**Benchtop vacuum oven**

**Who and why**
- Research and quality labs dry, cure and degas small samples at low pressure, without oxygen. They have a bench, a pump and perhaps nitrogen.
- Volume: 600 a year.

**Capacity**
- Door opening at least 200 mm square; chamber at least 14 litres.
- Removable shelf, at least 200 x 250 mm, for 4 kg.
- Samples visible during a run through at least 180 mm square.

**Performance**
- Shelf settable from 40 to 180 °C; 150 °C within two hours; samples across the shelf dry alike.
- Holds 0.1 mbar on a good pump. A 60 litre/min pump reaches 1 mbar within 10 minutes.
- Vacuum readable with the mains off.

**Size and mass**
- At most 600 wide, 500 deep and 500 mm high, without cord and hoses.
- At most 40 kg, for a two-person lift.

**Must fit**
- Pump hose of 3/8 inch (9.5 mm) bore; gas hose of 1/4 inch (6.35 mm) bore, nitrogen at 0.1 bar at most.
- 120 V outlet, NEMA 5-15, shared with the pump: at most 6 A.

**Use and safety**
- Room air, indoors. Traces of solvent vapour; no acids or flammable loads. Never used above atmospheric pressure.
- Door worked by one hand with 50 N at most, and opens at least 120 degrees.
- After any single heating fault the shelf stays under 250 °C.
- Handles at 55 °C at most.
- IEC 61010-1 and 61010-2-010.

**Maker**
- A mid-sized equipment builder with general fabrication, machining, joining, finishing and electrical assembly, and regular suppliers of castings, forgings, extrusions, pressings, plastic and rubber mouldings, glass, springs and electronics.

## Design

**What the brief asks of the structure**

Full vacuum puts 0.101 N/mm² on every wall. On a seal 235.6 mm square that is 0.101 x 235.6² = 5.6 kN on the door's glass. Under vacuum no air carries heat to the shelf, so it must come by radiation and contact.

**Design decisions**

1. **A square chamber.** It is 228.6 square and 300 deep inside, 15.7 litres. A round one resists pressure better, but to pass a 200 mm square load it must be 283 across, with 57% more volume to pump per mm of depth than a 200 mm square.

2. **Thin wall with ribs.** A strip of 3 mm wall fixed at both corners would see p b²/2t² = 0.101 x 228.6²/18 = 293 MPa, above the yield of 304 stainless, 205 MPa cold and about 110 at 300 °C. Plain 5 mm plate would barely hold at 106 MPa, but weighs about 3 kg more than 3 mm with ribs, and all of that must be heated. Hoops leave a widest bay of 120, so the wall sees 0.101 x 120²/18 = 81 MPa. One rib across the back leaves spans of 113 and 72 MPa.

3. **Heat from outside, on two walls.** Elements inside would need sealed leads and would glow in solvent vapour. Two 300 W plate heaters press on the side walls instead, 5 A together. Stainless conducts poorly, so 3 mm strips of 1050 aluminium run along all four walls, and aluminium angles take heat round the corners to roof and floor. Four heaters would save the angles but need four cut-outs. Disc springs under the nuts keep the stack tight as it expands.

4. **A floating pane.** Glass fixed in the door would drag the door inward as the seal compresses, and load hinges and latch. Here the 12 mm toughened pane rides on four posts, with 2 mm of travel toward the chamber and 1.5 mm away. Vacuum moves it 0.7 mm, so the 5.6 kN goes straight into the chamber's lip. Its stress is 0.287 x 0.101 x 235.6²/12² = 11 MPa, against 120 for toughened glass; the heat stress on top of it is still to be worked out. Four springs of 40 N each make the first contact.

5. **The seal.** A rim of 4 mm square bar widens the lip to a land of 7. An FKM gasket hooks behind it. Its soft wing follows the pane first; its bead, 4.5 high, then carries the air load at 0.8 squeeze, 18%. Ketones and esters swell FKM, so the buyer's solvents have to be known before release.

6. **Latch and hinges.** The latch takes its keeper with the door 22 mm ajar and ends at dead centre, so the springs cannot push it open. Its handle is glass-filled nylon, because the grip of an aluminium one would run at an estimated 45 to 66 °C, where 55 is allowed. The arm is 9 thick, and 9 high over the slot: a hand's full 150 N against the stop pin, 30 from the grip's middle, bends it with 150 x 30/(9 x 9²/6) = 37 MPa, half of the 75 or so that the moist plate bears at room temperature. The slot's corners and the keeper's heat eat into that margin: the hot, notched arm must be calculated, and made higher if it falls short. A pull of 50 N puts at most 50 x 59/(9 x 13²/6) = 12 MPa into the hook's root. Lift-off hinges let the door come away. A polycarbonate shield, 4.5 mm in front of the pane, keeps fingers off hot glass, and slots in the door's liner let room air rise between them.

7. **A hot box hung in a cool one.** The chamber hangs from the cabinet's front on eight 12 mm standoffs. Its screws pass through slots that point at the chamber's axis: the mounts lie 146 mm from it and move out about 0.3 mm. A thin leg with a window carries the rear. Glass wool fills the sides, 61 mm thick over the spreaders and 42 over the heaters.

8. **Controls beside the chamber.** Beneath it, a 141 mm housing would make the oven 555 high, over the limit. On the left it uses width that we have. Its two feet stand on the side to which the door swings, and steady the oven when the door is open. The side cover's slots are 6.35 high, too narrow for a finger.

9. **Overheating.** The controller reads a thermocouple on a left-wall spreader. Two limit thermostats, one bulb on each heated wall, are wired in series, so either cuts both heaters even if the relay sticks. They reset by hand at the back.

10. **Vacuum and gas.** Two angle needle valves have orifices of 5.5 mm. The pump line is 3/8 inch copper; the gas line is 1/4 inch with a 4.5 mm passage. A Bourdon gauge needs no power. If nitrogen is left on, the pane lifts against its springs at 160/235.6² = 0.003 N/mm², or 0.03 bar; that this vents the full flow is to be tested.

**Making, at 600 a year**

- Cabinet, housing and door: DC01 sheet, laser cut and folded, welded, powder coated. No press tools are needed. The 22-slot side cover is turret punched.
- Chamber: two folded 304 halves, TIG welded along the middle of roof and floor. The rim is seal welded, then ground flush with the lip.
- Shelf: folded 1.5 mm 5052 aluminium, left bare.
- Valves, nipples, hose tubes and hinge pins: machined. So is the latch handle, from 12 mm nylon plate.
- Gasket, keypad and knobs: moulded, because their shapes need it. The knobs carry draft and an even wall.
- Bought: glass, heaters, thermostats, thermocouple, relay, gauge, rocker, lamp, compression fittings, wool, feet, cord and fasteners.

**Assembly**

1. Weld the chamber with ribs, nipples, rim and studs; grind the lip, drill the front ribs, passivate, leak-test; press in the standoffs.
2. Slide in the spreaders, clamp on angles, heaters and sensor pockets, and wrap in wool.
3. Weld the cabinet round its front, coat it, add feet.
4. Slide the chamber in from behind; the nipples run into a slot in the cabinet's side. Screw it to front and base.
5. Feed leads and bulbs through the grommets; add the rear wool, port cover and back.
6. Screw on the control housing with all six feet on a flat bench. Fit thermostats, pipes and tee.
7. Push the finished control panel onto the pipes from the front; add the hose tubes.
8. Fit the chassis plate and cord, wire, test, and close the side cover.
9. Fit gasket, shelf, keeper and knobs, drop the door on its pins and add the latch handle. Leak-test, bake out, calibrate.

**Check against the brief**

- Opening: met, 224 square inside the gasket. Volume: met, 15.7 litres.
- Shelf: met, 222 x 289. With 50 N along its middle its top sees (50 x 216/4)/(289 x 1.5²/6) = 25 MPa; soft 5052 yields at about 76 at 200 °C.
- View: met, 216 square.
- Setting range: met at the keys, 35 to 200 °C; that the shelf reaches 180 °C is to be tested.
- 150 °C in two hours: to be tested. The hot metal, about 7.2 kJ/K, takes 26 minutes at 600 W without losses; the shelf lags behind the walls.
- Even drying: to be tested.
- 0.1 mbar: to be tested by leak test on each oven.
- 1 mbar in 10 minutes: to be tested. The pump alone needs 16/60 x ln 1000 = 1.8 minutes; the 5.5 mm orifice adds to that.
- Vacuum readable without mains: met, but the dial's steps of 1 inHg (34 mbar) are too coarse to show 1 mbar; whether the buyer needs a finer gauge is still to be asked.
- Size: met, 527 wide, 424 deep, 445 high over screws, latch, fuse cap and hose tubes.
- Mass: estimated at 30 to 35 kg; to be weighed.
- Hoses and outlet: met, tubes of 9.53 and 6.35, plug 5-15P. Current: met, 5.1 A.
- Door angle: met, 133 degrees. Latch force: estimated at 30 N; to be tested.
- Shelf after a fault: estimated peak 220 °C if the relay sticks; to be tested. Missed if the thermocouple reads low: the wall could then stay just under 300 °C, and the shelf, some 40 cooler under vacuum, at about 260. The thermostats must open lower, and the keys' top setting come down toward 180 °C to make room for that.
- Handles at 55 °C: to be tested, with the latch handle's grip measured at the highest setting. Along the nylon arm the keeper's excess heat falls to 1/e in √(0.35 x 0.009 x 0.013/(10 x 0.044)) = 0.0096 m, so about a tenth of it reaches the grip's middle, 21 mm on. Warm air along the cabinet's side comes on top.
- IEC 61010: missed as long as the door can crush a finger on the open vacuum knob or on the housing's top front edge; all else to be tested.

**Trade-offs and open faults**

- The display shows a shelf temperature inferred from the wall, so each oven needs calibrating.
- The thermostats open at one wall temperature, 280 to 300 °C until it is lowered, whatever the setting, so they protect the oven, not a delicate sample.
- The open door stands partly before the controls, and its hinge bolts clear the open vacuum knob by only about 2 mm. The door could crush a finger on the knob as it swings, which I don't accept: this fault remains until the model is changed. A finger needs 25 mm, so before release the control panel must sit at least 23 mm deeper in its recess. There its flange would cover the front housing screws and the cabinet's earth stud; new places for these, and the runs of pipes and wires behind the panel, have to be worked out. The housing's top front edge is only about 17 mm from the open door's upper hinge bolts, so it must go back at least 8 mm as well. The model has neither the deeper panel nor this shorter housing yet.
- Changing a heater means drawing out the chamber.

design.py (build123d, millimetres) builds the pieces and their assembly, and ends with product, the parts list, where each made piece names the folder of its shop programs. Its other words: bodies: what moves as one, the first standing still; joins: how the copies of a body hold; joints: a tree, each at 0 in the pose drawn; after: joints that move first; holds_by: the pair that keeps a setting, or hand, or load; lifts_off: kept on by its weight, or free to be pulled out; stops: copies that meet at the end of a range; springs: their two ends; order: each copy with the way it comes from, and how far; show: about six seconds of the product at work; comes_out: pulls right out; beside: lies by the product; bends: pressed aside as the other moves; carries: the load of its use; yearly: how many are made in a year; spec: the ratings, loads, sizes and flows of such a product; tools: tool points with their payload; harnesses: wires and cables with their ends, holds and runs, cut to length. Part 1 of 4:

FILE: design.py
"""Benchtop vacuum oven, 16 litres, 120 V, 600 W. The door faces +x; the control housing stands on the -y side."""

import math
from collections import namedtuple

from build123d import *


X, Y, Z = Vector(1, 0, 0), Vector(0, 1, 0), Vector(0, 0, 1)
SIDES = (-1, 1)
QUARTERS = (0, 90, 180, 270)

# Sheet and holes
SHEET = 1.2
BEND = 2 * SHEET  # outside radius
PILOT = 3.2  # for ST4.2 tapping screws
PANEL_PLAY = 0.6  # on each side of a coated panel that slides into place; its free flanges spring out under the screws
CLEAR = {3: 3.4, 4: 4.5, 4.2: 4.8, 5: 5.5, 6: 6.6, 6.35: 7, 8: 9}
PITCH = {2.5: 0.45, 3: 0.5, 4: 0.7, 5: 0.8, 6: 1}
RELIEF = 2  # width of the groove in which a turned thread ends
CLINCH_HOLE, STANDOFF_HOLE = {2.5: 4.2, 4: 5.4, 5: 6.4}, {3: 4.2, 4: 7.1}  # for self-clinching nuts and standoffs, by their thread

# Cabinet
FOOT_H = 12
DEPTH, WIDTH, HEIGHT = 381, 365, 402
TOP = FOOT_H + HEIGHT
MID_Z = FOOT_H + HEIGHT / 2
SLEEVE_ENDS = (0.6, DEPTH - 0.6)
SEAM_LEG = 36  # the sleeve's two butt welds lie this far from its corners
PAN_FLANGE = 22
COVER_INSET = 2
FOOT_INSET, FOOT_WEB = 30, 3.4
FEET = [(x, y, FOOT_H) for x in (FOOT_INSET, DEPTH - FOOT_INSET) for y in (FOOT_INSET, WIDTH - FOOT_INSET)]
AXIS_Y, AXIS_Z = WIDTH / 2, TOP - WIDTH / 2  # common axis of chamber and door
SCREW_EDGE = 10.5
BACK_SCREW_X, BACK_SCREW_OUT, BACK_SCREW_UP = 13, 90, 140
BACK_Z, PULL_SLOT, PULL_SLOT_PITCH = MID_Z - PANEL_PLAY, (20, 5), 320  # the back panel stands on the floor, and is hooked out by two slots
BACK_SCREWS = [(Vector(BACK_SCREW_X, AXIS_Y + a * WIDTH / 2, MID_Z + b * BACK_SCREW_UP), Y * a) for a in SIDES for b in SIDES]
BACK_SCREWS += [(Vector(BACK_SCREW_X, AXIS_Y + s * BACK_SCREW_OUT, FOOT_H), -Z) for s in SIDES]

# Chamber
OPENING, CHAMBER_L = 228.6, 300
WALL, CHAMBER_R = 3, 5  # with the ribs, 80 MPa at most under full vacuum
HALF_IN, HALF_OUT = OPENING / 2, OPENING / 2 + WALL
LIP_X = 388
CHAMBER_X = LIP_X - CHAMBER_L
CHAMBER_REAR = CHAMBER_X - WALL
RIM_W, RIM_L, RIM_EDGE_R = 4, 3.6, 0.5  # a square bar that widens the lip to a land of 7 under the gasket
RIM_OUT = HALF_OUT + RIM_W
FRONT_OPENING = RIM_OUT + 1  # passes the rim, and leaves air round the hot lip
RIB_H, FRONT_RIB_H, HOOP_XS = 30, 20, (165, 288)
STANDOFF_L = 12
FRONT_HOOP_X = DEPTH - SHEET - STANDOFF_L
MOUNT_OUT, MOUNT_ALONG = 128, 71
FRONT_RIB_HOLES = [(s * MOUNT_ALONG, MOUNT_OUT - HALF_OUT) for s in SIDES]
MOUNT_SLOT = (7, 5)  # each points at the axis, so the chamber stays centred as it grows
MOUNTS = [(AXIS_Y + a * u, AXIS_Z + b * v) for u, v in ((MOUNT_OUT, MOUNT_ALONG), (MOUNT_ALONG, MOUNT_OUT)) for a in SIDES for b in SIDES]
PORT_Z, VACUUM_PORT_X, VENT_PORT_X = 325, 142, 105
PORT_HOLE, PORT_SLOT = 10.2, 16  # the nipples run into a slot in the cabinet's side as the chamber slides in
PORT_NOTCH = 26  # lets the nipples out through the housing's back when the chamber is drawn for service
PORT_COVER_ENDS, PORT_COVER_H, PORT_COVER_FLANGE = (SHEET + PANEL_PLAY, 172), 44, 34
PORT_SCREWS = [(32, 0, PORT_Z - 15), (32, 0, PORT_Z + 15), (164, 0, PORT_Z)]
LEG_T, LEG_W, LEG_H, LEG_FOOT, LEG_PITCH = 1.5, 100, 135, 30, 70
LEG_STUD_UP, LEG_SCREW_BACK, LEG_WINDOW, LEG_WINDOW_UP = 122, 18, (60, 85, 8), 62
LEG_SCREWS = [(CHAMBER_REAR - LEG_SCREW_BACK, AXIS_Y + s * LEG_PITCH / 2, FOOT_H) for s in SIDES]
STUD_HOLE = 8  # passes the flange of an M6 weld stud
SHELF_W, SHELF_L, SHELF_H, SHELF_T, SHELF_X = 222, 289, 20, 1.5, 92
SHELF_FOOT, SHELF_FOOT_R = 14, 10
GASKET_IN, GASKET_OUT, GASKET_BEAD_R = 112, 123.5, 3
GASKET_WEB, GASKET_LEG, GASKET_GRIP, GASKET_HOOK, GASKET_ROOT_R = 1.5, 6, 0.3, 1.5, 0.5
WING_L, WING_T, WING_RISE = 7.8, 1.2, 28  # stands 1.3 proud of the bead, and 40 N fold it flat
SHELF_ROOM, GASKET_SILL = 4, 0.7  # where the shelf's legs pass, the rubber ends below the steel
PANE_SINK = 0.7  # the springs press the bead 0.1, and full vacuum so much further

# Heaters, sensors and insulation
HEATER_W, HEATER_H, HEATER_T = 90, 200, 4
OUTLET_W, OUTLET_T, OUTLET_ENDS = 24, 8, (16 - HEATER_H / 2, -14 - HEATER_H / 2)
HEATER_X = (HOOP_XS[0] + WALL + HOOP_XS[1]) / 2
BRACE_L, BRACE_W, BRACE_H, BRACE_T, BRACE_PITCH, BRACE_UP = HEATER_W, 26, 11, 1.5, 56, 50
DISC_D, DISC_BORE, DISC_T, DISC_H = 12.5, 6.2, 0.7, 0.8  # 1 high when free; 600 N as fitted
SPREADER_W, SPREADER_L, SPREADER_T, SPREADER_PLAY, SPREADER_SLOT = 50, 266, 3, 0.6, 10
ANGLE_L, ANGLE_T, ANGLE_R, ANGLE_GAP = 104, 3, 4, 4
SPREADER_OUT = HALF_OUT + SPREADER_T
ANGLE_OUT = SPREADER_OUT + ANGLE_T
PROBE_D, PROBE_L, PROBE_NECK_D, PROBE_NECK_L = 6, 50, 3, 8  # thermocouple and thermostat bulbs alike
PROBE_PLAY, PROBE_OFFSET = 0.2, 9
POCKET_X, POCKET_L, POCKET_W, POCKET_T, POCKET_STUD_L = 124, 60, 30, 10, 25
POCKET_SCREW_M, POCKET_SCREW_L, POCKET_SCREW_OFFSET, POCKET_TAPPED, POCKET_DRILLED = 5, 10, 1, 12, 15
POCKET_MOUTH, POCKET_SCREW_AT = [(-POCKET_L / 2, -offset, POCKET_T / 2) for offset in (PROBE_OFFSET, POCKET_SCREW_OFFSET)]
CHAMBER_EARTH_AT = Vector(CHAMBER_REAR, 100, 205)
STUD_FLANGE, LUG_T = 1, 0.8
GROMMET_HOLE = 20
GROMMETS = LOOM_GROMMET, SENSOR_GROMMET, CAPILLARY_GROMMET = [Vector(52, 0, z) for z in (225, 260, 289)]
CAPILLARY_D, CAPILLARY_L, CAPILLARY_Z = 2.5, 430, AXIS_Z + BRACE_UP + PROBE_OFFSET  # in its glass-fibre sleeve
LEAD_X, LEAD_OUT, LEAD_Z, LEAD_Y = 75, ANGLE_OUT + HEATER_T + OUTLET_T / 2, 70, 25  # the heaters' leads run back under the hoop, across and up
WOOL_REAR, WOOL_FRONT, BEAD_ROOM, LEAD_SLIT = 8, 358, 4.5, 16
BRACE_ROOM, GROMMET_ROOM, SENSOR_ROOM = ANGLE_OUT + HEATER_T + BRACE_H + 1, GROMMET_HOLE + 6, HALF_OUT + POCKET_STUD_L + 2

# Door
DOOR_T, DOOR_SHEET, DOOR_GAP = 25.4, 1.5, 7
DOOR_FACE = DEPTH + DOOR_GAP + DOOR_T
WINDOW, WINDOW_R = 216, 19
SHIELD_LAP, SHIELD_T, SHIELD_SLOT = 20, 3, (8.5, 6)  # the slots let it grow 1.5 at each pin
SHIELD_PIN_D, SHIELD_PIN_L, SHIELD_PIN_ALONG, SHIELD_CLIP_D = 4, 5, 60, 12
SHIELD_PINS = [Vector((WINDOW + SHIELD_LAP) / 2, s * SHIELD_PIN_ALONG).rotate(Axis.Z, a) for a in QUARTERS for s in SIDES]
BADGE_W, BADGE_H, BADGE_T, BADGE_AT = 70, 25.4, 0.8, (127.5, 151)
LINER_T, LINER_FLANGE, LINER_PLAY, LINER_GAP = 0.8, 5.5, 0.4, 4.5  # the gap lies round the gasket
LINER_VENT, LINER_VENT_PITCH = (50, 8), 60  # room air rises between pane and shield
LINER_POST_L, LINER_POST_OUT, LINER_POST_ALONG = 25, 160, 100
LINER_POSTS = [Vector(LINER_POST_OUT, s * LINER_POST_ALONG).rotate(Axis.Z, a) for a in QUARTERS for s in SIDES]
LINER_DEEP = DOOR_SHEET + LINER_POST_L + LINER_T  # its bends stand proud of the door's rim
PANE, PANE_T, PANE_CORNER = 285, 12, 14
PANE_DEEP = 21  # from the door's face to the sealing face
PANE_FLOAT = (-2, 1.5)
PANE_REACH = (PANE - PANE_CORNER) / math.sqrt(2)  # from the middle to a cut corner
PAD_T, PAD_GRIP, HOLDER_W, HOLDER_LAP, HOLDER_EAR = 1, 0.3, 18, 16, (2.5, 7.5)
POST_D, POST_PLAY, POST_OUT, POST_THREAD, POST_DRILLED = 8, 1, 11.5, 10, 13
RETAINER_T, SPRING_WASHER_T = 1, 0.9
DOOR_ROOM = PANE_DEEP - DOOR_SHEET
POST_L = DOOR_ROOM - HOLDER_EAR[0] - PANE_FLOAT[0]
SPRING_D, SPRING_WIRE, SPRING_COILS, SPRING_FREE = 13, 1.4, 3, 17.5  # 40 N each as fitted
SPRING_L = DOOR_ROOM - HOLDER_EAR[1]

# Hinges
LEAF_H, LEAF_W, LEAF_T, LEAF_R = 63.5, 26, 2.5, 14
KNUCKLE_BORE, KNUCKLE_CURL, PIN_D, COLLAR_T = 5.2, 295, 5, 1
KNUCKLE_R = KNUCKLE_BORE / 2 + LEAF_T
PIN_KNURL_D, PIN_KNURL_L, PIN_L, COLLAR_D = KNUCKLE_BORE + 0.04, 20, 24, 9.5
HINGE_X, HINGE_PITCH = DEPTH + DOOR_GAP / 2, 293
HINGE_ZS = [AXIS_Z + s * HINGE_PITCH / 2 for s in SIDES]
BOLT_D, BOLT_L, BOLT_OUT, BOLT_PITCH, WASHER_T = 6.35, 15.9, 16, 38.1, 1.6  # 1/4-20 UNC
BAR_W, BAR_L, BAR_T = 16, 56, 8
CABINET_BOLTS, DOOR_BOLTS = [[(HINGE_X + a * BOLT_OUT, 0, z + s * BOLT_PITCH / 2) for z in HINGE_ZS for s in SIDES] for a in SIDES]
DOOR_SWING = 133

# Latch
LATCH_X, LATCH_HUB_D, LATCH_HUB_H = 401, 26, 11.5
LATCH_REACH, LATCH_ARM_L, LATCH_ARM_T, LATCH_LIFT = 33.5, 62, 9, 60  # 30 N by hand to hook it
KEEPER_D, PIVOT_D, PIVOT_L, PIVOT_M, PIVOT_THREAD, PIVOT_SUNK = 8, 8, 10, 6, (-2.6, -11), 2
LATCH_BACK, LATCH_BELLY, LATCH_GRIP, LATCH_EDGE_R, LATCH_CORNER_R = LATCH_HUB_D / 2, -9, (22, 13), 2, 3.5
LATCH_HOOK = -48  # takes the keeper with the door 22 ajar, before the pane meets the gasket
PIVOT_HEAD, WAVE_GAP = PIVOT_L - PIVOT_SUNK - DOOR_SHEET, 0.8
LATCH_BORE, LATCH_POCKET_D, LATCH_POCKET_Z = PIVOT_D + 0.1, 16.5, PIVOT_HEAD - WAVE_GAP - WASHER_T
STOP_PIN_D, STOP_PIN_L, STOP_PIN_PROUD, STOP_ALONG = 5, 16, 5, 29  # the lifted arm's back meets the pin this far from the pivot
STOP_AT = Vector(STOP_ALONG, LATCH_BACK + STOP_PIN_D / 2).rotate(Axis.Z, LATCH_LIFT)
LATCH_BLOCK_ENDS, LATCH_BLOCK_T, PIVOT_SEAT_D = (-12, 40), 12, PIVOT_D + 2
KEEPER_X = LATCH_X - LATCH_REACH
KEEPER_FLATS, KEEPER_THREAD, KEEPER_COLLAR, KEEPER_NECK, KEEPER_TOP = 11, 9, 1, 13, 16
BLOCK_L = 30

# Control housing
HOUSING_D, HOUSING_W, FRAME, RECESS = 349, 141, 15, 24
HOUSING_FLANGE, INNER_FLANGE = 20, 36
HOUSING_FEET = [(x, FOOT_INSET - HOUSING_W, FOOT_H) for x in (FOOT_INSET, HOUSING_D - FOOT_INSET)]  # on the side to which the door swings
FRAME_LIP = 8  # of roof and floor, as far as the gooseneck reaches; the liner's two sills, welded on flush, make the rest
POST_ENDS = (FOOT_H + FRAME - BEND, TOP - FRAME + BEND)
PANEL_X, PANEL_W = HOUSING_D - RECESS, HOUSING_W - FRAME
PANEL_FLANGES = (20, 40)  # at the post and at the cabinet
SLOT_L, SLOT_H, SLOT_PITCH, SLOT_ROWS, SLOT_COLUMNS = 76.2, 6.35, 25.4, 11, 170.5
COVER_SCREW_OUT, COVER_SCREW_UP = 134.5, 160
COVER_SCREWS = [(a * COVER_SCREW_OUT, b * (HEIGHT / 2 - SCREW_EDGE)) for a in SIDES for b in SIDES]
COVER_SCREWS += [(a * (HOUSING_D / 2 - SCREW_EDGE), b * COVER_SCREW_UP) for a in SIDES for b in (-1, 0, 1)]
COVER_POINTS = [(HOUSING_D / 2 + u, -HOUSING_W, MID_Z + v) for u, v in COVER_SCREWS]
HOUSING_SCREW_XS, HOUSING_SCREW_EDGE = (40, 150, 260), 27
HOUSING_SCREWS = [(x, 0, z) for x in HOUSING_SCREW_XS for z in (FOOT_H + HOUSING_SCREW_EDGE, TOP - HOUSING_SCREW_EDGE)]
PANEL_SCREW_ZS, PANEL_SCREW_EDGE = (70, 200, 330), 8
POST_SCREWS = [(PANEL_X - PANEL_FLANGES[0] + PANEL_SCREW_EDGE, -PANEL_W, z) for z in PANEL_SCREW_ZS]
WALL_SCREWS = [(PANEL_X - PANEL_FLANGES[1] + PANEL_SCREW_EDGE, 0, z) for z in PANEL_SCREW_ZS]

# Control panel: places are (y, z)
PANEL_MID = -67.5
RANGE_C = (35, 200)  # what the keys can set
OVERLAY_W, OVERLAY_H, OVERLAY_Z, OVERLAY_R, OVERLAY_T = 103, 352, 217, 14, 0.5
VALVE_Z, VALVE_PITCH = 362, 50.8
VACUUM_AT, VENT_AT = (PANEL_MID + VALVE_PITCH / 2, VALVE_Z), (PANEL_MID - VALVE_PITCH / 2, VALVE_Z)
GAUGE_AT, GAUGE_BEZEL, GAUGE_D, GAUGE_DIAL, GAUGE_PROUD, GAUGE_SWEEP = (PANEL_MID, 296), 74, 63.5, 60, 9, 270
DIAL_SCREWS, DIAL_ZERO = [(s * 4.5, -14) for s in SIDES], -45
GAUGE_DEEP, GAUGE_STEM, GAUGE_STUDS, GAUGE_STUD_L, GAUGE_CLAMP_DEEP = 24, 8, 44, 15, 27.5
DISPLAY_AT, DISPLAY_W, DISPLAY_H = (PANEL_MID, 211), 42, 21.5
FILTER_LAP, FILTER_T = 1.5, 1
KEYS_AT, KEY_PITCH, KEY_L, KEY_W, KEY_LEAN = (PANEL_MID, 185), 19.2, 27, 14, 47
KEY_PROUD = 0.3
TACT_H, KEY_GAP, KEY_PIP_D = 5, 0.3, 4
KEYPAD_W, KEYPAD_H, KEYPAD_RIM, KEYPAD_WEB = 50, 29, 1.8, 1
SWITCH_AT, SWITCH_RIM, SWITCH_CUT, ROCKER, ROCKER_TILT = (-86.5, 142.5), (29.5, 33), (22, 28.5), (17, 22), 12
SWITCH_PROUD, SWITCH_BEVEL, ROCKER_PIVOT, ROCKER_LAND, ROCKER_NOTCH = 2.2, 2.2, 1.1, 1.6, (5.5, 0.8, 2.5)
LAMP_AT, LAMP_D, LAMP_HOLE, LAMP_PROUD, LAMP_RINGS = (-41.5, 142.5), 13.2, 11, 1.8, (1.6, 3.2, 4.8, 6.4)
SWITCH_POLES, SWITCH_TABS, SWITCH_DEEP, LAMP_DEEP = 11, (0, 10), 26, 26
BOARD_T = 1.6
DISPLAY_BOARD_AT, DISPLAY_BOARD, DISPLAY_HOLES, BOARD_STANDOFF = (PANEL_MID, 203), (86, 66), (76, 56), 10

# Angle needle valves: heights from the back of the panel
VALVE_SQUARE, VALVE_L, NECK_D, NECK_L = 20, 32, 16, 14
RISER_BACK, VALVE_LEAD = 22.5, 1
ORIFICE, SEAT_Z, SEAT_SLOPE = 5.5, -26, math.tan(math.radians(60))
STEM_D, STEM_M, STEM_THREAD, STEM_END, STEM_FLAT, VALVE_TURNS = 6, 8, (-11, 1), 31.5, 2.4, 5
NEEDLE_D, NEEDLE_TIP = 6.6, 3.6
PACKING_NUT_FLATS, PACKING_NUT_DEEP, PACKING_NUT_T, PACKING_NUT_RELIEF, PACKING_NUT_HOLE = 19, 8.5, 2, NECK_D + 0.3, STEM_D + 0.5
PACKING_D, PACKING_WASHER_T, PACKING_L, GLAND_L = 11, 1.5, 4, 4
PACKING_FLOOR, VALVE_TAPPED = STEM_THREAD[1] + VALVE_TURNS * VALVE_LEAD, STEM_THREAD[0] - 2
GLAND_TOP = PACKING_FLOOR + PACKING_WASHER_T + PACKING_L + GLAND_L
KNOB_Z = 18.5
STEM_FLAT_Z = KNOB_Z - 0.5

# Knobs
VACUUM_KNOB_D, VACUUM_KNOB_L, VACUUM_KNOB_R, VACUUM_KNOB_FLUTES = 48, 17, 0.8, 80  # clears the door's hinge bolts with its valve wide open
VENT_KNOB_D, VENT_KNOB_L, VENT_KNOB_R, VENT_KNOB_FLUTES, CAP_D, CAP_T = 27, 18.5, 2.5, 32, 17, 0.5
KNOB_SKIRT, FLUTE_W, FLUTE_DEEP, FLUTE_LAND, FLUTE_RUN_OUT, DRAFT = 10, 1.8, 0.7, 1, 2, 1
KNOB_WALL, KNOB_RIM, BOSS_D = 3, 2.2, 16
HUB_D, HUB_L, HUB_BORE, SHANK_D, SHANK_L, SHANK_NECK = 15, 7, STEM_D + 0.05, 11, 7, 10  # brass bush
SET_SCREW_M, SET_SCREW_L = 4, 5

# Pipework
Tube = namedtuple("Tube", "d wall thread flats bore bead")
LARGE = Tube(9.53, 0.8, 14.29, 17.5, 7, 11.2)  # 3/8 inch tube and hose, 9/16-20 compression thread
SMALL = Tube(6.35, 0.8, 11.11, 14.3, 4.5, 7.8)  # 1/4 inch tube and hose, 7/16-20 compression thread
NPT_D, NPT_PITCH, NPT_L = 13.72, 1.411, 11  # 1/4-18 NPT on the gauge, sealed with PTFE tape
TPI_20 = 1.27
SPIGOT_L, SOCKET, SLEEVE_GROOVE, ADAPTER_L, TEE_ARM, PIPE_R = 9, 7, 0.2, 25, 17, 19
HOSE_TOP, VACUUM_HOSE_HOLE, VENT_HOSE_HOLE = TOP + 31, 11.5, 8
VALVE_X = PANEL_X - SHEET
RISER_X = VALVE_X - RISER_BACK
VALVE_END, VALVE_TOP = -VALVE_L - SPIGOT_L, VALVE_SQUARE / 2 + SPIGOT_L  # the mouths of a valve's two ports
RISER_FOOT = VALVE_Z + VALVE_TOP - SOCKET
HOSE_L, BEAD_L = HOSE_TOP - RISER_FOOT, 4
VALVE_PIPE_X = VALVE_X + VALVE_END + SOCKET
ADAPTER_X = PANEL_X + OVERLAY_T - GAUGE_DEEP - GAUGE_STEM - 3
NIPPLE_D, NIPPLE_FLATS, NIPPLE_HEX_L, NIPPLE_STEP, NIPPLE_OUT, NIPPLE_HOLE = 12.7, 17, 8, -32, 22, 21
NIPPLE_L = NIPPLE_OUT + AXIS_Y - HALF_IN
TEE_X, VACUUM_BEND_X, VACUUM_BEND_Y, VENT_BEND_X = 215, 240, -58, 175
TEE_AT = Vector(TEE_X, *VENT_AT)
BRANCH = (Vector(TEE_X, *GAUGE_AT) - TEE_AT).normalized()
TEE_STOP = TEE_ARM - SOCKET
VACUUM_PIPE = [(VALVE_PIPE_X, *VACUUM_AT), (VACUUM_BEND_X, *VACUUM_AT), (VACUUM_PORT_X, VACUUM_BEND_Y, PORT_Z), (VACUUM_PORT_X, SOCKET - NIPPLE_OUT, PORT_Z)]
VENT_PIPE = [(TEE_X - TEE_STOP, *VENT_AT), (VENT_BEND_X, *VENT_AT), (VENT_PORT_X, VENT_AT[0], PORT_Z), (VENT_PORT_X, SOCKET - NIPPLE_OUT, PORT_Z)]
GAUGE_PIPE = [(ADAPTER_X - ADAPTER_L + SOCKET, *GAUGE_AT), (TEE_X, *GAUGE_AT), tuple(TEE_AT + BRANCH * TEE_STOP)]
LINK_L = VALVE_PIPE_X - TEE_X - TEE_STOP

# Chassis plate and mains entry
FLOOR = FOOT_H + SHEET
CHASSIS_AT, CHASSIS_L, CHASSIS_H, CHASSIS_FOOT, CHASSIS_T = Vector(30, -28, FLOOR), 180, 200, 26, 2
CHASSIS_STUDS = [(20, 0, 17), (CHASSIS_L - 20, 0, 17)]
POWER_BOARD_AT, POWER_BOARD, POWER_HOLES = (60, 145), (70, 60), (60, 50)
RELAY_AT, RELAY_PITCH, RELAY_BASE, RELAY_TERMINAL = (145, 145), 47.6, 3, (24.3, 12.7, 15)
STRIP_AT, STRIP_POLES, STRIP_PITCH, STRIP_W, STRIP_BASE, STRIP_AXIS = (90, 52), 5, 8, 16.5, 6.4, 3.4
STRIP_SCREWS = [(STRIP_AT[0] + s * (STRIP_POLES - 2) * STRIP_PITCH / 2, STRIP_AT[1]) for s in SIDES]
RELAY_SCREWS = [(RELAY_AT[0], RELAY_AT[1] + s * RELAY_PITCH / 2) for s in SIDES]
CORD_AT, CORD_D, BUSH_HOLE, BUSH_FLATS = Vector(0, -70, 46), 7.8, 14, 12.6
FUSE_AT, FUSE_HOLE, FUSE_TABS, FUSE_DEEP = Vector(0, -100, 95), 12.7, 8, 40
THERMOSTATS = [Vector(0, y, 260) for y in (-90, -42)]  # of the left wall and of the right
THERMOSTAT_BODY, THERMOSTAT_PITCH, THERMOSTAT_TAPPED, RESET_D, RESET_PROUD = (44, 36, 28), 28, 7, 6, 5
THERMOSTAT_TABS, THERMOSTAT_TAB_L = 20, 9
THERMOSTAT_OUTLETS = 20  # the tabs below and the capillary above stand this far from the housing's back
THERMOSTAT_SCREWS = [p + Y * s * THERMOSTAT_PITCH / 2 for p in THERMOSTATS for s in SIDES]
EARTH_AT, BOND_AT = Vector(60, -105, FLOOR), Vector(17, -16, FLOOR)  # the cord's stud, and that of the chamber's earth wire
FRONT_BOND_AT, CABINET_EARTH_AT, PANEL_EARTH_AT = Vector(262, -85, FLOOR), Vector(262, 0, 95), Vector(VALVE_X, -45, 95)
TIE_SLOT, TIE_BRIDGE = (5, 2.5), 5
TIES = {"fuse": (45, 90, 0), "trunk": (120, 90, 0), "front": (170, 90, 0), "upper": (12, 165, 90), "lower": (12, 70, 90), "floor": (50, 22, 0),
        "signal": (110, 190, 0), "edge": (170, 190, 0)}  # place on the plate, and the way of the wires in degrees
LEAD_CLIPS, LEAD_CLIP_D, LEAD_CLIP_T, LEAD_CLIP_REACH = [Vector(x, 0, 250) for x in (110, 230)], 3, 1.2, 9.5
LEAD_CLIP_SCREWS = [p - Z * LEAD_CLIP_REACH for p in LEAD_CLIPS]
PLUG_AT, PLUG_TURN, PLUG_L = Vector(-63, -16, 13.5), 62, 46
HANK_D, STRAP_W, STRAP_T, STRAP_HEAD = 26, 4.8, 1.3, (8, 7.9, 5.6)  # the tie round the cord's hank
HANK_AT, HANK_TURN = Vector(-96, -178, HANK_D / 2 + STRAP_HEAD[2]), 16


# Features that many pieces share


def seat(point, way=Z, across=None):
    """A place whose z axis points along way and whose x axis lies along across."""
    return Plane(origin=point, x_dir=across, z_dir=way).location


def grid(centre, pitch):
    return [(centre[0] + a * pitch[0] / 2, centre[1] + b * pitch[1] / 2) for a in SIDES for b in SIDES]


def slab(xs, ys, zs, mode=Mode.ADD):
    with Locations((min(xs), min(ys), min(zs))):
        Box(*(abs(b - a) for a, b in (xs, ys, zs)), align=Align.MIN, mode=mode)


def rod(d, z0, z1, mode=Mode.ADD):
    with Locations((0, 0, (z0 + z1) / 2)):
        Cylinder(d / 2, abs(z1 - z0), mode=mode)


def bore(d, z0, z1):
    rod(d, z0, z1, Mode.SUBTRACT)


def holes(points, way, d, depth=5):
    with Locations(*[seat(p, way) for p in points]):
        Hole(d / 2, depth)


def radial_slots(points, size):
    """Slots that point at the origin."""
    with BuildSketch() as slots:
        with Locations(*[Location(p, math.degrees(math.atan2(p.Y, p.X))) for p in map(Vector, points)]):
            SlotOverall(*size)
    return slots.sketch


def chamber_outline(half):
    """A square whose corners are concentric with the chamber's."""
    with BuildSketch() as outline:
        RectangleRounded(2 * half, 2 * half, CHAMBER_R + half - HALF_IN)
    return outline.sketch


def turned(*profile):
    """A solid of revolution about z through (diameter, z) corners."""
    with BuildPart() as body:
        with BuildSketch(Plane.XZ):
            Polygon(*[(d / 2, z) for d, z in profile], align=None)
        revolve(axis=Axis.Z)
    return body.part


def blind_hole(d, depth):
    """Drilled from z = 0 downward; the drill's point lies beyond the depth."""
    add(turned((0, 0), (d, 0), (d, -depth), (0, -depth - 0.3 * d)), mode=Mode.SUBTRACT)


def relief(d, pitch, z):
    """The groove from z upward in which an outside thread ends."""
    with Locations((0, 0, z)):
        add(ring(d + 1, relief_d(d, pitch), RELIEF), mode=Mode.SUBTRACT)


def relief_d(d, pitch):
    return round(d - 1.4 * pitch, 1)


def hexagon(flats, z0, z1, both=True):
    """A hexagon with its corners chamfered at both faces, or at the upper one."""
    cone = 0.065 * flats
    under = [(0.96 * flats, z0), (1.18 * flats, z0 + cone)] if both else [(1.18 * flats, z0)]
    with BuildPart() as body:
        with BuildSketch(Plane.XY.offset(z0)):
            RegularPolygon(flats / 2, 6, major_radius=False)
        extrude(amount=z1 - z0)
        add(turned((0, z0), *under, (1.18 * flats, z1 - cone), (0.96 * flats, z1), (0, z1)), mode=Mode.INTERSECT)
    return body.part


def flange(a, b, inward, up, height, t=SHEET, radius=None, mitre=(0, 0), ears=0):
    """A square bend and its leg along the outside edge a-b. The face it is folded from lies toward inward.
    mitre cuts the leg's ends back; ears lengthen them to close a box corner."""
    a, b, outer = Vector(a), Vector(b), (radius or t) + t
    along, length = (b - a).normalized(), (b - a).length
    with BuildPart() as fold:
        with BuildSketch(Plane(a + (inward + up) * outer, x_dir=inward, z_dir=inward.cross(up))):
            Circle(outer)
            Circle(outer - t, mode=Mode.SUBTRACT)
            Rectangle(outer, outer, align=Align.MAX, mode=Mode.INTERSECT)
        extrude(amount=length, dir=along)
        with BuildSketch(Plane(a, x_dir=along, z_dir=along.cross(up))):
            Polygon((-ears, outer), (length + ears, outer), (length + ears - mitre[1], height), (mitre[0] - ears, height), align=None)
        extrude(amount=t, dir=inward)
    return fold.part


def pan(w, h, depth, t):
    """A tray with its face on z = 0 and four flanges toward -z that meet corner to corner."""
    with BuildPart() as tray:
        slab((2 * t - w / 2, w / 2 - 2 * t), (2 * t - h / 2, h / 2 - 2 * t), (-t, 0))
        for s in SIDES:
            add(flange((s * w / 2, 2 * t - h / 2), (s * w / 2, h / 2 - 2 * t), X * -s, -Z, depth, t, ears=t - 0.15))
            add(flange((2 * t - w / 2, s * h / 2), (w / 2 - 2 * t, s * h / 2), Y * -s, -Z, depth, t, ears=t - 0.15))
    return tray.part


def plate(w, h, t, corner):
    with BuildPart() as flat:
        with BuildSketch():
            RectangleRounded(w, h, corner)
        extrude(amount=t)
    return flat.part


def ring(outside, inside, length):
    with BuildPart() as sleeve:
        rod(outside, 0, length)
        bore(inside, 0, length)
    return sleeve.part


# Cabinet


def sleeve_half(z, inside, short_y, long_y):
    """Roof or floor with one whole side and a short leg of the other."""
    across = Y if long_y > short_y else -Y
    with BuildPart() as half:
        slab(SLEEVE_ENDS, (BEND, WIDTH - BEND), (z, z + inside.Z * SHEET))
        for y, way, leg in ((short_y, across, SEAM_LEG), (long_y, -across, HEIGHT - SEAM_LEG)):
            add(flange(*[(x, y, z) for x in SLEEVE_ENDS], way, inside, leg))
        for point, way in BACK_SCREWS:
            holes([point], way, CLEAR[4.2])
        holes(HOUSING_SCREWS, Y, PILOT)
        holes(CABINET_BOLTS, Y, CLEAR[BOLT_D])
    return half.part


def make_cabinet_top():
    with BuildPart() as top:
        add(sleeve_half(TOP, -Z, 0, WIDTH))
        holes([(KEEPER_X, WIDTH, AXIS_Z)], Y, CLEAR[6])
    return top.part


def make_cabinet_base():
    with BuildPart() as base:
        add(sleeve_half(FOOT_H, Z, WIDTH, 0))
        holes(FEET, Z, CLINCH_HOLE[5])
        holes(LEG_SCREWS, Z, CLEAR[4.2])
        holes([*WALL_SCREWS, *PORT_SCREWS, *LEAD_CLIP_SCREWS], Y, PILOT)
        holes(GROMMETS, Y, GROMMET_HOLE)
        with BuildSketch(Plane.XZ):
            SlotCenterPoint((0, PORT_Z), (VACUUM_PORT_X, PORT_Z), PORT_SLOT)
        extrude(amount=-SHEET, mode=Mode.SUBTRACT)
    return base.part


def make_port_cover():
    """Closes the slot in the cabinet's side and, with its flange, the notch in the housing's back."""
    (x0, x1), zs = PORT_COVER_ENDS, [PORT_Z + s * PORT_COVER_H / 2 for s in SIDES]
    with BuildPart() as cover:
        slab((x0 + BEND, x1), (-SHEET, 0), zs)
        fillet(cover.edges().filter_by(Axis.Y).group_by(Axis.X)[-1], 3)
        add(flange(*[(x0, 0, z) for z in zs], X, -Y, PORT_COVER_FLANGE))
        holes([(x, 0, PORT_Z) for x in (VACUUM_PORT_X, VENT_PORT_X)], Y, NIPPLE_HOLE)
        holes(PORT_SCREWS, Y, CLEAR[4.2])
    return cover.part


def make_cabinet_front():
    with BuildPart() as front:
        add(pan(WIDTH - 2 * SHEET, HEIGHT - 2 * SHEET, PAN_FLANGE, SHEET))
        with BuildSketch():
            with Locations((0, AXIS_Z - MID_Z)):
                add(chamber_outline(FRONT_OPENING))
                add(radial_slots([(y - AXIS_Y, z - AXIS_Z) for y, z in MOUNTS], MOUNT_SLOT))
        extrude(amount=-SHEET, mode=Mode.SUBTRACT)
        holes([(-WIDTH / 2, z - MID_Z, x - DEPTH) for x, _, z in CABINET_BOLTS], X, CLEAR[BOLT_D])
        holes([(WIDTH / 2, AXIS_Z - MID_Z, KEEPER_X - DEPTH)], X, CLEAR[6])
    return front.part


def make_back_panel():
    with BuildPart() as back:
        add(pan(WIDTH - 2 * (SHEET + PANEL_PLAY), HEIGHT - 2 * (SHEET + PANEL_PLAY), PAN_FLANGE, SHEET))
        for point, way in BACK_SCREWS:
            holes([(point.Y - AXIS_Y, point.Z - BACK_Z, -point.X)], (way.Y, way.Z, 0), PILOT)
        with BuildSketch():
            with GridLocations(PULL_SLOT_PITCH, 1, 2, 1):
                SlotOverall(*PULL_SLOT, rotation=90)
        extrude(amount=-SHEET, mode=Mode.SUBTRACT)
    return back.part


def make_nut_bar():
    with BuildPart() as bar:
        add(plate(BAR_W, BAR_L, BAR_T, 2))
        holes([(0, s * BOLT_PITCH / 2) for s in SIDES], Z, BOLT_D, BAR_T)
    return bar.part


def make_keeper_block():
    with BuildPart() as block:
        add(plate(BAR_W, BLOCK_L, BAR_T, 2))
        bore(6, 0, BAR_T)
    return block.part


# Chamber


def make_chamber_half(length=CHAMBER_L):
    """The lip is ground flat after welding, so that the door's springs can make the first seal."""
    flat = HALF_IN - CHAMBER_R
    with BuildPart() as half:
        slab((-HALF_OUT, -HALF_IN), (-flat, flat), (0, length))
        for s in SIDES:
            add(flange((-HALF_OUT, s * HALF_OUT, 0), (-HALF_OUT, s * HALF_OUT, length), Y * -s, X, HALF_OUT, WALL, CHAMBER_R))
    return half.part


def make_chamber_port_half(length=CHAMBER_L):
    with BuildPart() as half:
        add(make_chamber_half(length))
        holes([(-HALF_OUT, PORT_Z - AXIS_Z, x - CHAMBER_X) for x in (VACUUM_PORT_X, VENT_PORT_X)], X, PORT_HOLE)
    return half.part


def make_chamber_rim():
    """Seal-welded round the lip (z = 0) and ground flush with it."""
    with BuildPart() as rim:
        extrude(chamber_outline(RIM_OUT), amount=-RIM_L)
        fillet(rim.edges().group_by(Axis.Z)[0], RIM_EDGE_R)
        extrude(chamber_outline(HALF_OUT), amount=-RIM_L, mode=Mode.SUBTRACT)
    return rim.part


def make_chamber_back():
    return plate(2 * HALF_OUT, 2 * HALF_OUT, WALL, CHAMBER_R + WALL)


def make_back_rib():
    with BuildPart() as rib:
        slab((-HALF_OUT, HALF_OUT), (0, RIB_H), (0, WALL))
        chamfer(rib.edges().filter_by(Axis.Z).group_by(Axis.Y)[-1], RIB_H / 2)
    return rib.part


def make_rib():
    """Four make a hoop, each running past the end of the next. It stands on three feet, and two spreaders pass under it."""
    notch = SPREADER_W / 2 + SPREADER_PLAY
    with BuildPart() as rib:
        slab((-HALF_OUT, HALF_OUT + RIB_H), (0, RIB_H), (0, WALL))
        with GridLocations(2 * BRACE_UP, 1, 2, 1):
            slab((-notch, notch), (0, SPREADER_T + SPREADER_PLAY), (0, WALL), Mode.SUBTRACT)
    return rib.part


def make_front_rib():
    """Its holes are drilled after welding, from a jig on the rim."""
    with BuildPart() as rib:
        slab((-HALF_OUT, HALF_OUT + FRONT_RIB_H), (0, FRONT_RIB_H), (0, WALL))
        holes(FRONT_RIB_HOLES, Z, STANDOFF_HOLE[4])
    return rib.part


def make_chamber_leg():
    with BuildPart() as leg:
        slab((-LEG_T, 0), (-LEG_W / 2, LEG_W / 2), (2 * LEG_T, LEG_H))
        add(flange((0, -LEG_W / 2), (0, LEG_W / 2), Z, -X, LEG_FOOT, LEG_T))
        holes([(0, s * LEG_PITCH / 2, LEG_STUD_UP) for s in SIDES], X, STUD_HOLE)
        holes([(-LEG_SCREW_BACK, s * LEG_PITCH / 2) for s in SIDES], Z, PILOT + 0.2)
        with BuildSketch(Plane.YZ):  # the window cuts the heat that flows to the base
            with Locations((0, LEG_WINDOW_UP)):
                RectangleRounded(*LEG_WINDOW)
        extrude(amount=-LEG_T, mode=Mode.SUBTRACT)
    return leg.part


def make_heat_spreader():
    """Carries the heat along a wall, which stainless steel would not. It slides under the hoops from the rear, astride the wall's studs."""
    with BuildPart() as spreader:
        add(plate(SPREADER_L, SPREADER_W, SPREADER_T, 4))
        with BuildSketch():
            SlotCenterPoint((SPREADER_L / 2, 0), (POCKET_X - HEATER_X, 0), SPREADER_SLOT)
        extrude(amount=SPREADER_T, mode=Mode.SUBTRACT)
    return spreader.part


def make_sensor_pocket():
    """A disc spring on a stud of the wall keeps it pressed on the spreader, and the spreader on the wall.
    The probe slides into its bore from the rear, and the flange of a screw keeps it there."""
    with BuildPart() as pocket:
        slab((-POCKET_L / 2, POCKET_L / 2), (-POCKET_W / 2, POCKET_W / 2), (0, POCKET_T))
        bore(CLEAR[6], 0, POCKET_T)
        with Locations(seat(POCKET_MOUTH, -X)):
            blind_hole(PROBE_D + PROBE_PLAY, PROBE_L)
        with Locations(seat(POCKET_SCREW_AT, -X)):
            blind_hole(POCKET_SCREW_M - PITCH[POCKET_SCREW_M], POCKET_DRILLED)
            bore(POCKET_SCREW_M, -POCKET_TAPPED, 0)
    return pocket.part


def make_spreader_angle():
    """Carries the heat round a corner of the chamber, whose axis is z. Its slotted leg slides onto the studs of roof or floor."""
    edge = BRACE_UP - SPREADER_W / 2
    with BuildPart() as angle:
        slab((SPREADER_OUT, ANGLE_OUT), (ANGLE_GAP / 2, SPREADER_OUT - ANGLE_R), (-ANGLE_L / 2, ANGLE_L / 2))
        add(flange(*[(ANGLE_OUT, ANGLE_OUT, s * ANGLE_L / 2) for s in SIDES], -Y, -X, ANGLE_OUT - edge, ANGLE_T, ANGLE_R))
        holes([(ANGLE_OUT, BRACE_UP, s * BRACE_PITCH / 2) for s in SIDES], X, STUD_HOLE)
        with BuildSketch(Plane.XZ.offset(-ANGLE_OUT)):
            with Locations(*[(edge, s * BRACE_PITCH / 2) for s in SIDES]):
                SlotCenterToCenter(SPREADER_W, STUD_HOLE)
        extrude(amount=ANGLE_T, mode=Mode.SUBTRACT)
    return angle.part


def make_heater_brace():
    with BuildPart() as brace:
        slab((-BRACE_L / 2, BRACE_L / 2), (2 * BRACE_T - BRACE_W / 2, BRACE_W / 2 - 2 * BRACE_T), (0, BRACE_T))
        for s in SIDES:
            add(flange((-BRACE_L / 2, s * BRACE_W / 2), (BRACE_L / 2, s * BRACE_W / 2), Y * -s, Z, BRACE_H, BRACE_T))
        holes([(s * BRACE_PITCH / 2, 0) for s in SIDES], Z, CLEAR[6])
    return brace.part

def make_shelf():
    with BuildPart() as shelf:
        slab((0, SHELF_L), (2 * SHELF_T - SHELF_W / 2, SHELF_W / 2 - 2 * SHELF_T), (SHELF_H - SHELF_T, SHELF_H))
        for s in SIDES:
            y = s * SHELF_W / 2
            add(flange((0, y, SHELF_H), (SHELF_L, y, SHELF_H), Y * -s, -Z, SHELF_H - 2 * SHELF_T, SHELF_T))
            add(flange((0, y, 0), (SHELF_L, y, 0), Z, Y * -s, SHELF_FOOT, SHELF_T))
        fillet(shelf.edges().filter_by(Axis.Z).group_by(lambda edge: abs(edge.center().Y))[0], SHELF_FOOT_R)
    return shelf.part


def make_gasket():
    """A channel that hooks behind the chamber's rim (z = 0). Its soft wing follows the pane and makes the first seal; the bead, over the middle of the land, bears the air's load."""
    heel, inner, outer, hook = -GASKET_LEG, HALF_IN + GASKET_GRIP, RIM_OUT - GASKET_GRIP, RIM_OUT - GASKET_HOOK
    with BuildPart() as gasket:
        with BuildSketch(Plane.XZ) as section:
            Polygon((GASKET_IN, heel), (GASKET_OUT, heel), (GASKET_OUT, GASKET_WEB), (GASKET_IN, GASKET_WEB), align=None)
            fillet(section.vertices().group_by(Axis.Y)[-1], GASKET_WEB)
            with Locations(Location(((HALF_IN + RIM_OUT) / 2, GASKET_WEB), WING_RISE)):
                Circle(GASKET_BEAD_R)
                SlotCenterPoint((WING_L / 2, 0), (WING_L, 0), WING_T)
            fillet(section.vertices().filter_by(lambda v: HALF_IN < v.X < RIM_OUT), GASKET_ROOT_R)
            Polygon((inner, heel), (outer, heel), (hook, -RIM_L - 1), (hook, -RIM_L), (outer, -RIM_L), (outer, 0), (inner, 0), align=None, mode=Mode.SUBTRACT)
        with BuildLine() as lip:
            FilletPolyline((HALF_IN, 0), (HALF_IN, HALF_IN), (0, HALF_IN), radius=CHAMBER_R)
        quarter = sweep(path=lip.wire(), mode=Mode.PRIVATE)
        with PolarLocations(0, 4):
            add(quarter)
        with BuildSketch():
            with Locations(*[(s * SHELF_W / 2, -HALF_IN) for s in SIDES]):
                Rectangle(2 * (SHELF_FOOT + SHELF_ROOM), 2 * (SHELF_H + SHELF_ROOM))
            add(chamber_outline(HALF_IN + GASKET_SILL), mode=Mode.INTERSECT)
        extrude(amount=GASKET_LEG, both=True, mode=Mode.SUBTRACT)
    return gasket.part


# Insulation


def foot_grooves():
    for y in (FOOT_INSET, WIDTH - FOOT_INSET):
        slab((0, DEPTH), (y - 6, y + 6), (FOOT_H, FLOOR + 5), Mode.SUBTRACT)


def chamber_room(xs, half):
    slab(xs, (AXIS_Y - half, AXIS_Y + half), (AXIS_Z - half, AXIS_Z + half), Mode.SUBTRACT)


def wool_block(ys, zs):
    """A slab that lies on the spreaders, hollowed where hoops, heaters and braces stand in it."""
    with BuildPart() as wool:
        slab((CHAMBER_REAR, WOOL_FRONT), ys, zs)
        chamfer(wool.edges().filter_by(Axis.X), 2)
        chamber_room((0, DEPTH), SPREADER_OUT)
        chamber_room(HOOP_XS, BRACE_ROOM)
        for x in HOOP_XS:
            chamber_room((x - BEAD_ROOM, x + WALL + BEAD_ROOM), HALF_OUT + RIB_H + 1)
        holes([*HOUSING_SCREWS, *WALL_SCREWS, *PORT_SCREWS, *LEAD_CLIP_SCREWS], Y, 6, 10)
    return wool.part


def make_top_insulation():
    return wool_block((SHEET, WIDTH - SHEET), (AXIS_Z + HALF_OUT, TOP - SHEET))


def make_bottom_insulation():
    with BuildPart() as wool:
        add(wool_block((SHEET, WIDTH - SHEET), (FLOOR, AXIS_Z - HALF_OUT)))
        for y in (AXIS_Y - LEAD_OUT, AXIS_Y + LEAD_OUT):  # the heaters' leads lie in two slits that are open to the rear
            slab((CHAMBER_REAR, HEATER_X + LEAD_SLIT), [y + s * LEAD_SLIT / 2 for s in SIDES], (LEAD_Z - LEAD_SLIT / 2, AXIS_Z), Mode.SUBTRACT)
        foot_grooves()
    return wool.part


def side_wool(side):
    """Its hollows for the sensor pockets are open to the rear, from where the probes are changed."""
    with BuildPart() as wool:
        add(wool_block((AXIS_Y + side * HALF_OUT, AXIS_Y + side * (WIDTH / 2 - SHEET)), (AXIS_Z - HALF_OUT, AXIS_Z + HALF_OUT)))
        for _, y, z in (pocket.position for pocket in POCKETS):
            if side * (y - AXIS_Y) > 0:
                slab((CHAMBER_REAR, HOOP_XS[0]), (AXIS_Y, AXIS_Y + side * SENSOR_ROOM), [z + s * (POCKET_W / 2 + 1) for s in SIDES], Mode.SUBTRACT)
    return wool.part


def make_right_insulation():
    return side_wool(1)


def make_left_insulation():
    with BuildPart() as wool:
        add(side_wool(-1))
        holes([(x, 0, PORT_Z) for x in (VACUUM_PORT_X, VENT_PORT_X)], Y, NIPPLE_D + 2 * BEAD_ROOM, AXIS_Y)
    return wool.part


def end_wool(xs, play=0):
    """A slab that lies inside the flanges of the front or the back."""
    with BuildPart() as wool:
        slab(xs, (2 * SHEET + play, WIDTH - 2 * SHEET - play), (FLOOR + SHEET, TOP - 2 * (SHEET + play)))
        chamfer(wool.edges().filter_by(Axis.X), 2)
        foot_grooves()
    return wool.part


def make_front_insulation():
    xs, room = (WOOL_FRONT, DEPTH - 2 * SHEET), 2 * SHEET + BAR_T + BEAD_ROOM
    with BuildPart() as wool:
        add(end_wool(xs))
        chamber_room(xs, HALF_OUT + FRONT_RIB_H + 1)
        for y, z, length in (*((0, z, BAR_L) for z in HINGE_ZS), (WIDTH, AXIS_Z, BLOCK_L)):  # nut bars and keeper block
            slab(xs, (y - room, y + room), [z + s * (length / 2 + BEAD_ROOM) for s in SIDES], Mode.SUBTRACT)
    return wool.part


def make_rear_insulation():
    with BuildPart() as wool:
        add(end_wool((WOOL_REAR, CHAMBER_REAR), PANEL_PLAY))
        slab((CHAMBER_REAR - LEG_FOOT - 1, CHAMBER_REAR), (AXIS_Y - LEG_W / 2 - 1, AXIS_Y + LEG_W / 2 + 1), (FOOT_H, FLOOR + LEG_H + 1), Mode.SUBTRACT)
        slab((CHAMBER_REAR - RIB_H - 1, CHAMBER_REAR), (AXIS_Y - SPREADER_OUT, AXIS_Y + SPREADER_OUT), (AXIS_Z - BEAD_ROOM, AXIS_Z + BEAD_ROOM), Mode.SUBTRACT)  # back rib
        # the leads lie in cuts in its front face; the wool closes round them
        slab((LOOM_GROMMET.X - GROMMET_ROOM / 2, CHAMBER_REAR), (0, AXIS_Y - HALF_OUT), (BULBS[0].position.Z - LEAD_SLIT / 2, CAPILLARY_GROMMET.Z + GROMMET_ROOM / 2), Mode.SUBTRACT)
        for ys, zs in (((LEAD_Y, AXIS_Y + LEAD_OUT), (LEAD_Z, LEAD_Z)), ((LEAD_Y, LEAD_Y), (LEAD_Z, CHAMBER_EARTH_AT.Z)), ((LEAD_Y, CHAMBER_EARTH_AT.Y), (CHAMBER_EARTH_AT.Z,) * 2),
                       ((LEAD_Y, AXIS_Y + LEAD_OUT), (CAPILLARY_Z, CAPILLARY_Z))):
            slab((LEAD_X - LEAD_SLIT, CHAMBER_REAR), *[(a - LEAD_SLIT / 2, b + LEAD_SLIT / 2) for a, b in (ys, zs)], Mode.SUBTRACT)
        holes([*HOUSING_SCREWS, *PORT_SCREWS], Y, 6, 10)
        for point, way in BACK_SCREWS:
            holes([point], way, 6, 10)
    return wool.part


# Door, hinges and latch


def make_door_pan():
    with BuildPart() as door:
        add(pan(WIDTH, WIDTH, DOOR_T, DOOR_SHEET))
        with BuildSketch():
            RectangleRounded(WINDOW, WINDOW, WINDOW_R)
        extrude(amount=-DOOR_SHEET, mode=Mode.SUBTRACT)
        holes([(-WIDTH / 2, z - AXIS_Z, x - DOOR_FACE) for x, _, z in DOOR_BOLTS], X, CLEAR[BOLT_D])
        holes([(WIDTH / 2, 0, LATCH_X - DOOR_FACE)], X, CLEAR[PIVOT_D])
        holes([(WIDTH / 2, STOP_AT.Y, LATCH_X - STOP_AT.X - DOOR_FACE)], X, CLEAR[STOP_PIN_D])
    return door.part


def make_door_liner():
    """The inner skin: it nests in the door's rim and covers the pane's edges, holders and springs."""
    size = WIDTH - 2 * (DOOR_SHEET + LINER_PLAY)
    with BuildPart() as liner:
        add(pan(size, size, LINER_FLANGE, LINER_T))
        with BuildSketch():
            add(chamber_outline(GASKET_OUT + LINER_GAP))
            with GridLocations(LINER_VENT_PITCH, 2 * LINER_POST_OUT, 3, 2):
                SlotOverall(*LINER_VENT)
        extrude(amount=-LINER_T, mode=Mode.SUBTRACT)
        holes(LINER_POSTS, Z, CLEAR[4] + LINER_PLAY)
    return liner.part


def make_window_shield():
    """Keeps fingers off the hot pane. It hangs on the door's pins, free to grow."""
    with BuildPart() as shield:
        add(plate(WINDOW + 2 * SHIELD_LAP, WINDOW + 2 * SHIELD_LAP, SHIELD_T, WINDOW_R + SHIELD_LAP))
        extrude(radial_slots(SHIELD_PINS, SHIELD_SLOT), amount=SHIELD_T, mode=Mode.SUBTRACT)
    return shield.part


def make_badge():
    return plate(BADGE_W, BADGE_H, BADGE_T, 2)


def make_pane():
    with BuildPart() as pane:
        with BuildSketch() as outline:
            Rectangle(PANE, PANE)
            chamfer(outline.vertices(), PANE_CORNER)
        extrude(amount=PANE_T)
    return pane.part


def make_pane_pad():
    """A soft channel over one cut corner of the pane, which lies toward -x."""
    with BuildPart() as pad:
        slab((-HOLDER_LAP, PAD_T), (-HOLDER_W / 2, HOLDER_W / 2), (-PAD_T, PANE_T + PAD_T))
        slab((-HOLDER_LAP, 0), (-HOLDER_W / 2, HOLDER_W / 2), (PAD_GRIP, PANE_T - PAD_GRIP), Mode.SUBTRACT)
    return pad.part


def make_pane_holder():
    """A long jaw round the pad holds it square to the glass, so its ear rides loosely on the post; its front meets the door at the end of the float."""
    back, front, web, end = -PAD_T - 2, DOOR_ROOM - PANE_FLOAT[1], PAD_T + 3, POST_OUT + 8
    with BuildPart() as holder:
        with BuildSketch(Plane.XZ):
            Polygon((-HOLDER_LAP, back), (web, back), (web, HOLDER_EAR[0]), (end, HOLDER_EAR[0]), (end, HOLDER_EAR[1]), (web, HOLDER_EAR[1]), (web, front), (-HOLDER_LAP, front),
                    (-HOLDER_LAP, PANE_T + PAD_T), (PAD_T, PANE_T + PAD_T), (PAD_T, -PAD_T), (-HOLDER_LAP, -PAD_T), align=None)
        extrude(amount=HOLDER_W / 2, both=True)
        holes([(POST_OUT, 0)], Z, POST_D + POST_PLAY, front)
    return holder.part


def door_post(length):
    """Stud-welded by its foot, and tapped M4."""
    with BuildPart() as post:
        rod(POST_D, 0, length)
        chamfer(post.edges().sort_by(Axis.Z)[-1], 0.4)
        bore(4 - PITCH[4], length - POST_DRILLED, length)
        bore(4, length - POST_THREAD, length)
    return post.part


def make_pane_post():
    return door_post(POST_L)


def make_liner_post():
    return door_post(LINER_POST_L)


def make_pane_spring():
    return ring(SPRING_D, SPRING_D - 2 * SPRING_WIRE, SPRING_L)


def leaf_outline():
    edge = KNUCKLE_R + 0.5
    with BuildSketch() as outline:
        Polygon((edge, -LEAF_H / 2), (LEAF_W, -LEAF_H / 2), (LEAF_W, LEAF_H / 2), (0, LEAF_H / 2), (0, COLLAR_T / 2), (edge, COLLAR_T / 2), align=None)
        fillet(outline.vertices().group_by(Axis.X)[-1], LEAF_R)
        with Locations(*[(BOLT_OUT, s * BOLT_PITCH / 2) for s in SIDES]):
            Circle(CLEAR[BOLT_D] / 2, mode=Mode.SUBTRACT)
    return outline.sketch


def make_hinge_leaf():
    """The pin lies on z; the leaf's back is y = KNUCKLE_R, and its upper half is curled into the knuckle."""
    with BuildPart() as leaf:
        with BuildSketch(Plane.XZ.offset(-KNUCKLE_R)):
            add(leaf_outline())
        extrude(amount=LEAF_T)
        with BuildSketch(Plane.YZ):
            with Locations((KNUCKLE_BORE / 2, COLLAR_T / 2)):
                Rectangle(LEAF_T, (LEAF_H - COLLAR_T) / 2, align=Align.MIN)
        revolve(axis=Axis.Z, revolution_arc=KNUCKLE_CURL)
    return leaf.part


def make_hinge_pin():
    with BuildPart() as pin:
        rod(PIN_KNURL_D, -PIN_KNURL_L, 0)  # knurled, pressed into the lower knuckle
        rod(PIN_D, 0, PIN_L)
        chamfer(pin.edges().sort_by(Axis.Z)[0], 0.5)
        chamfer(pin.edges().sort_by(Axis.Z)[-1], 0.6)
        rod(COLLAR_D, -COLLAR_T / 2, COLLAR_T / 2)  # thrust collar
    return pin.part
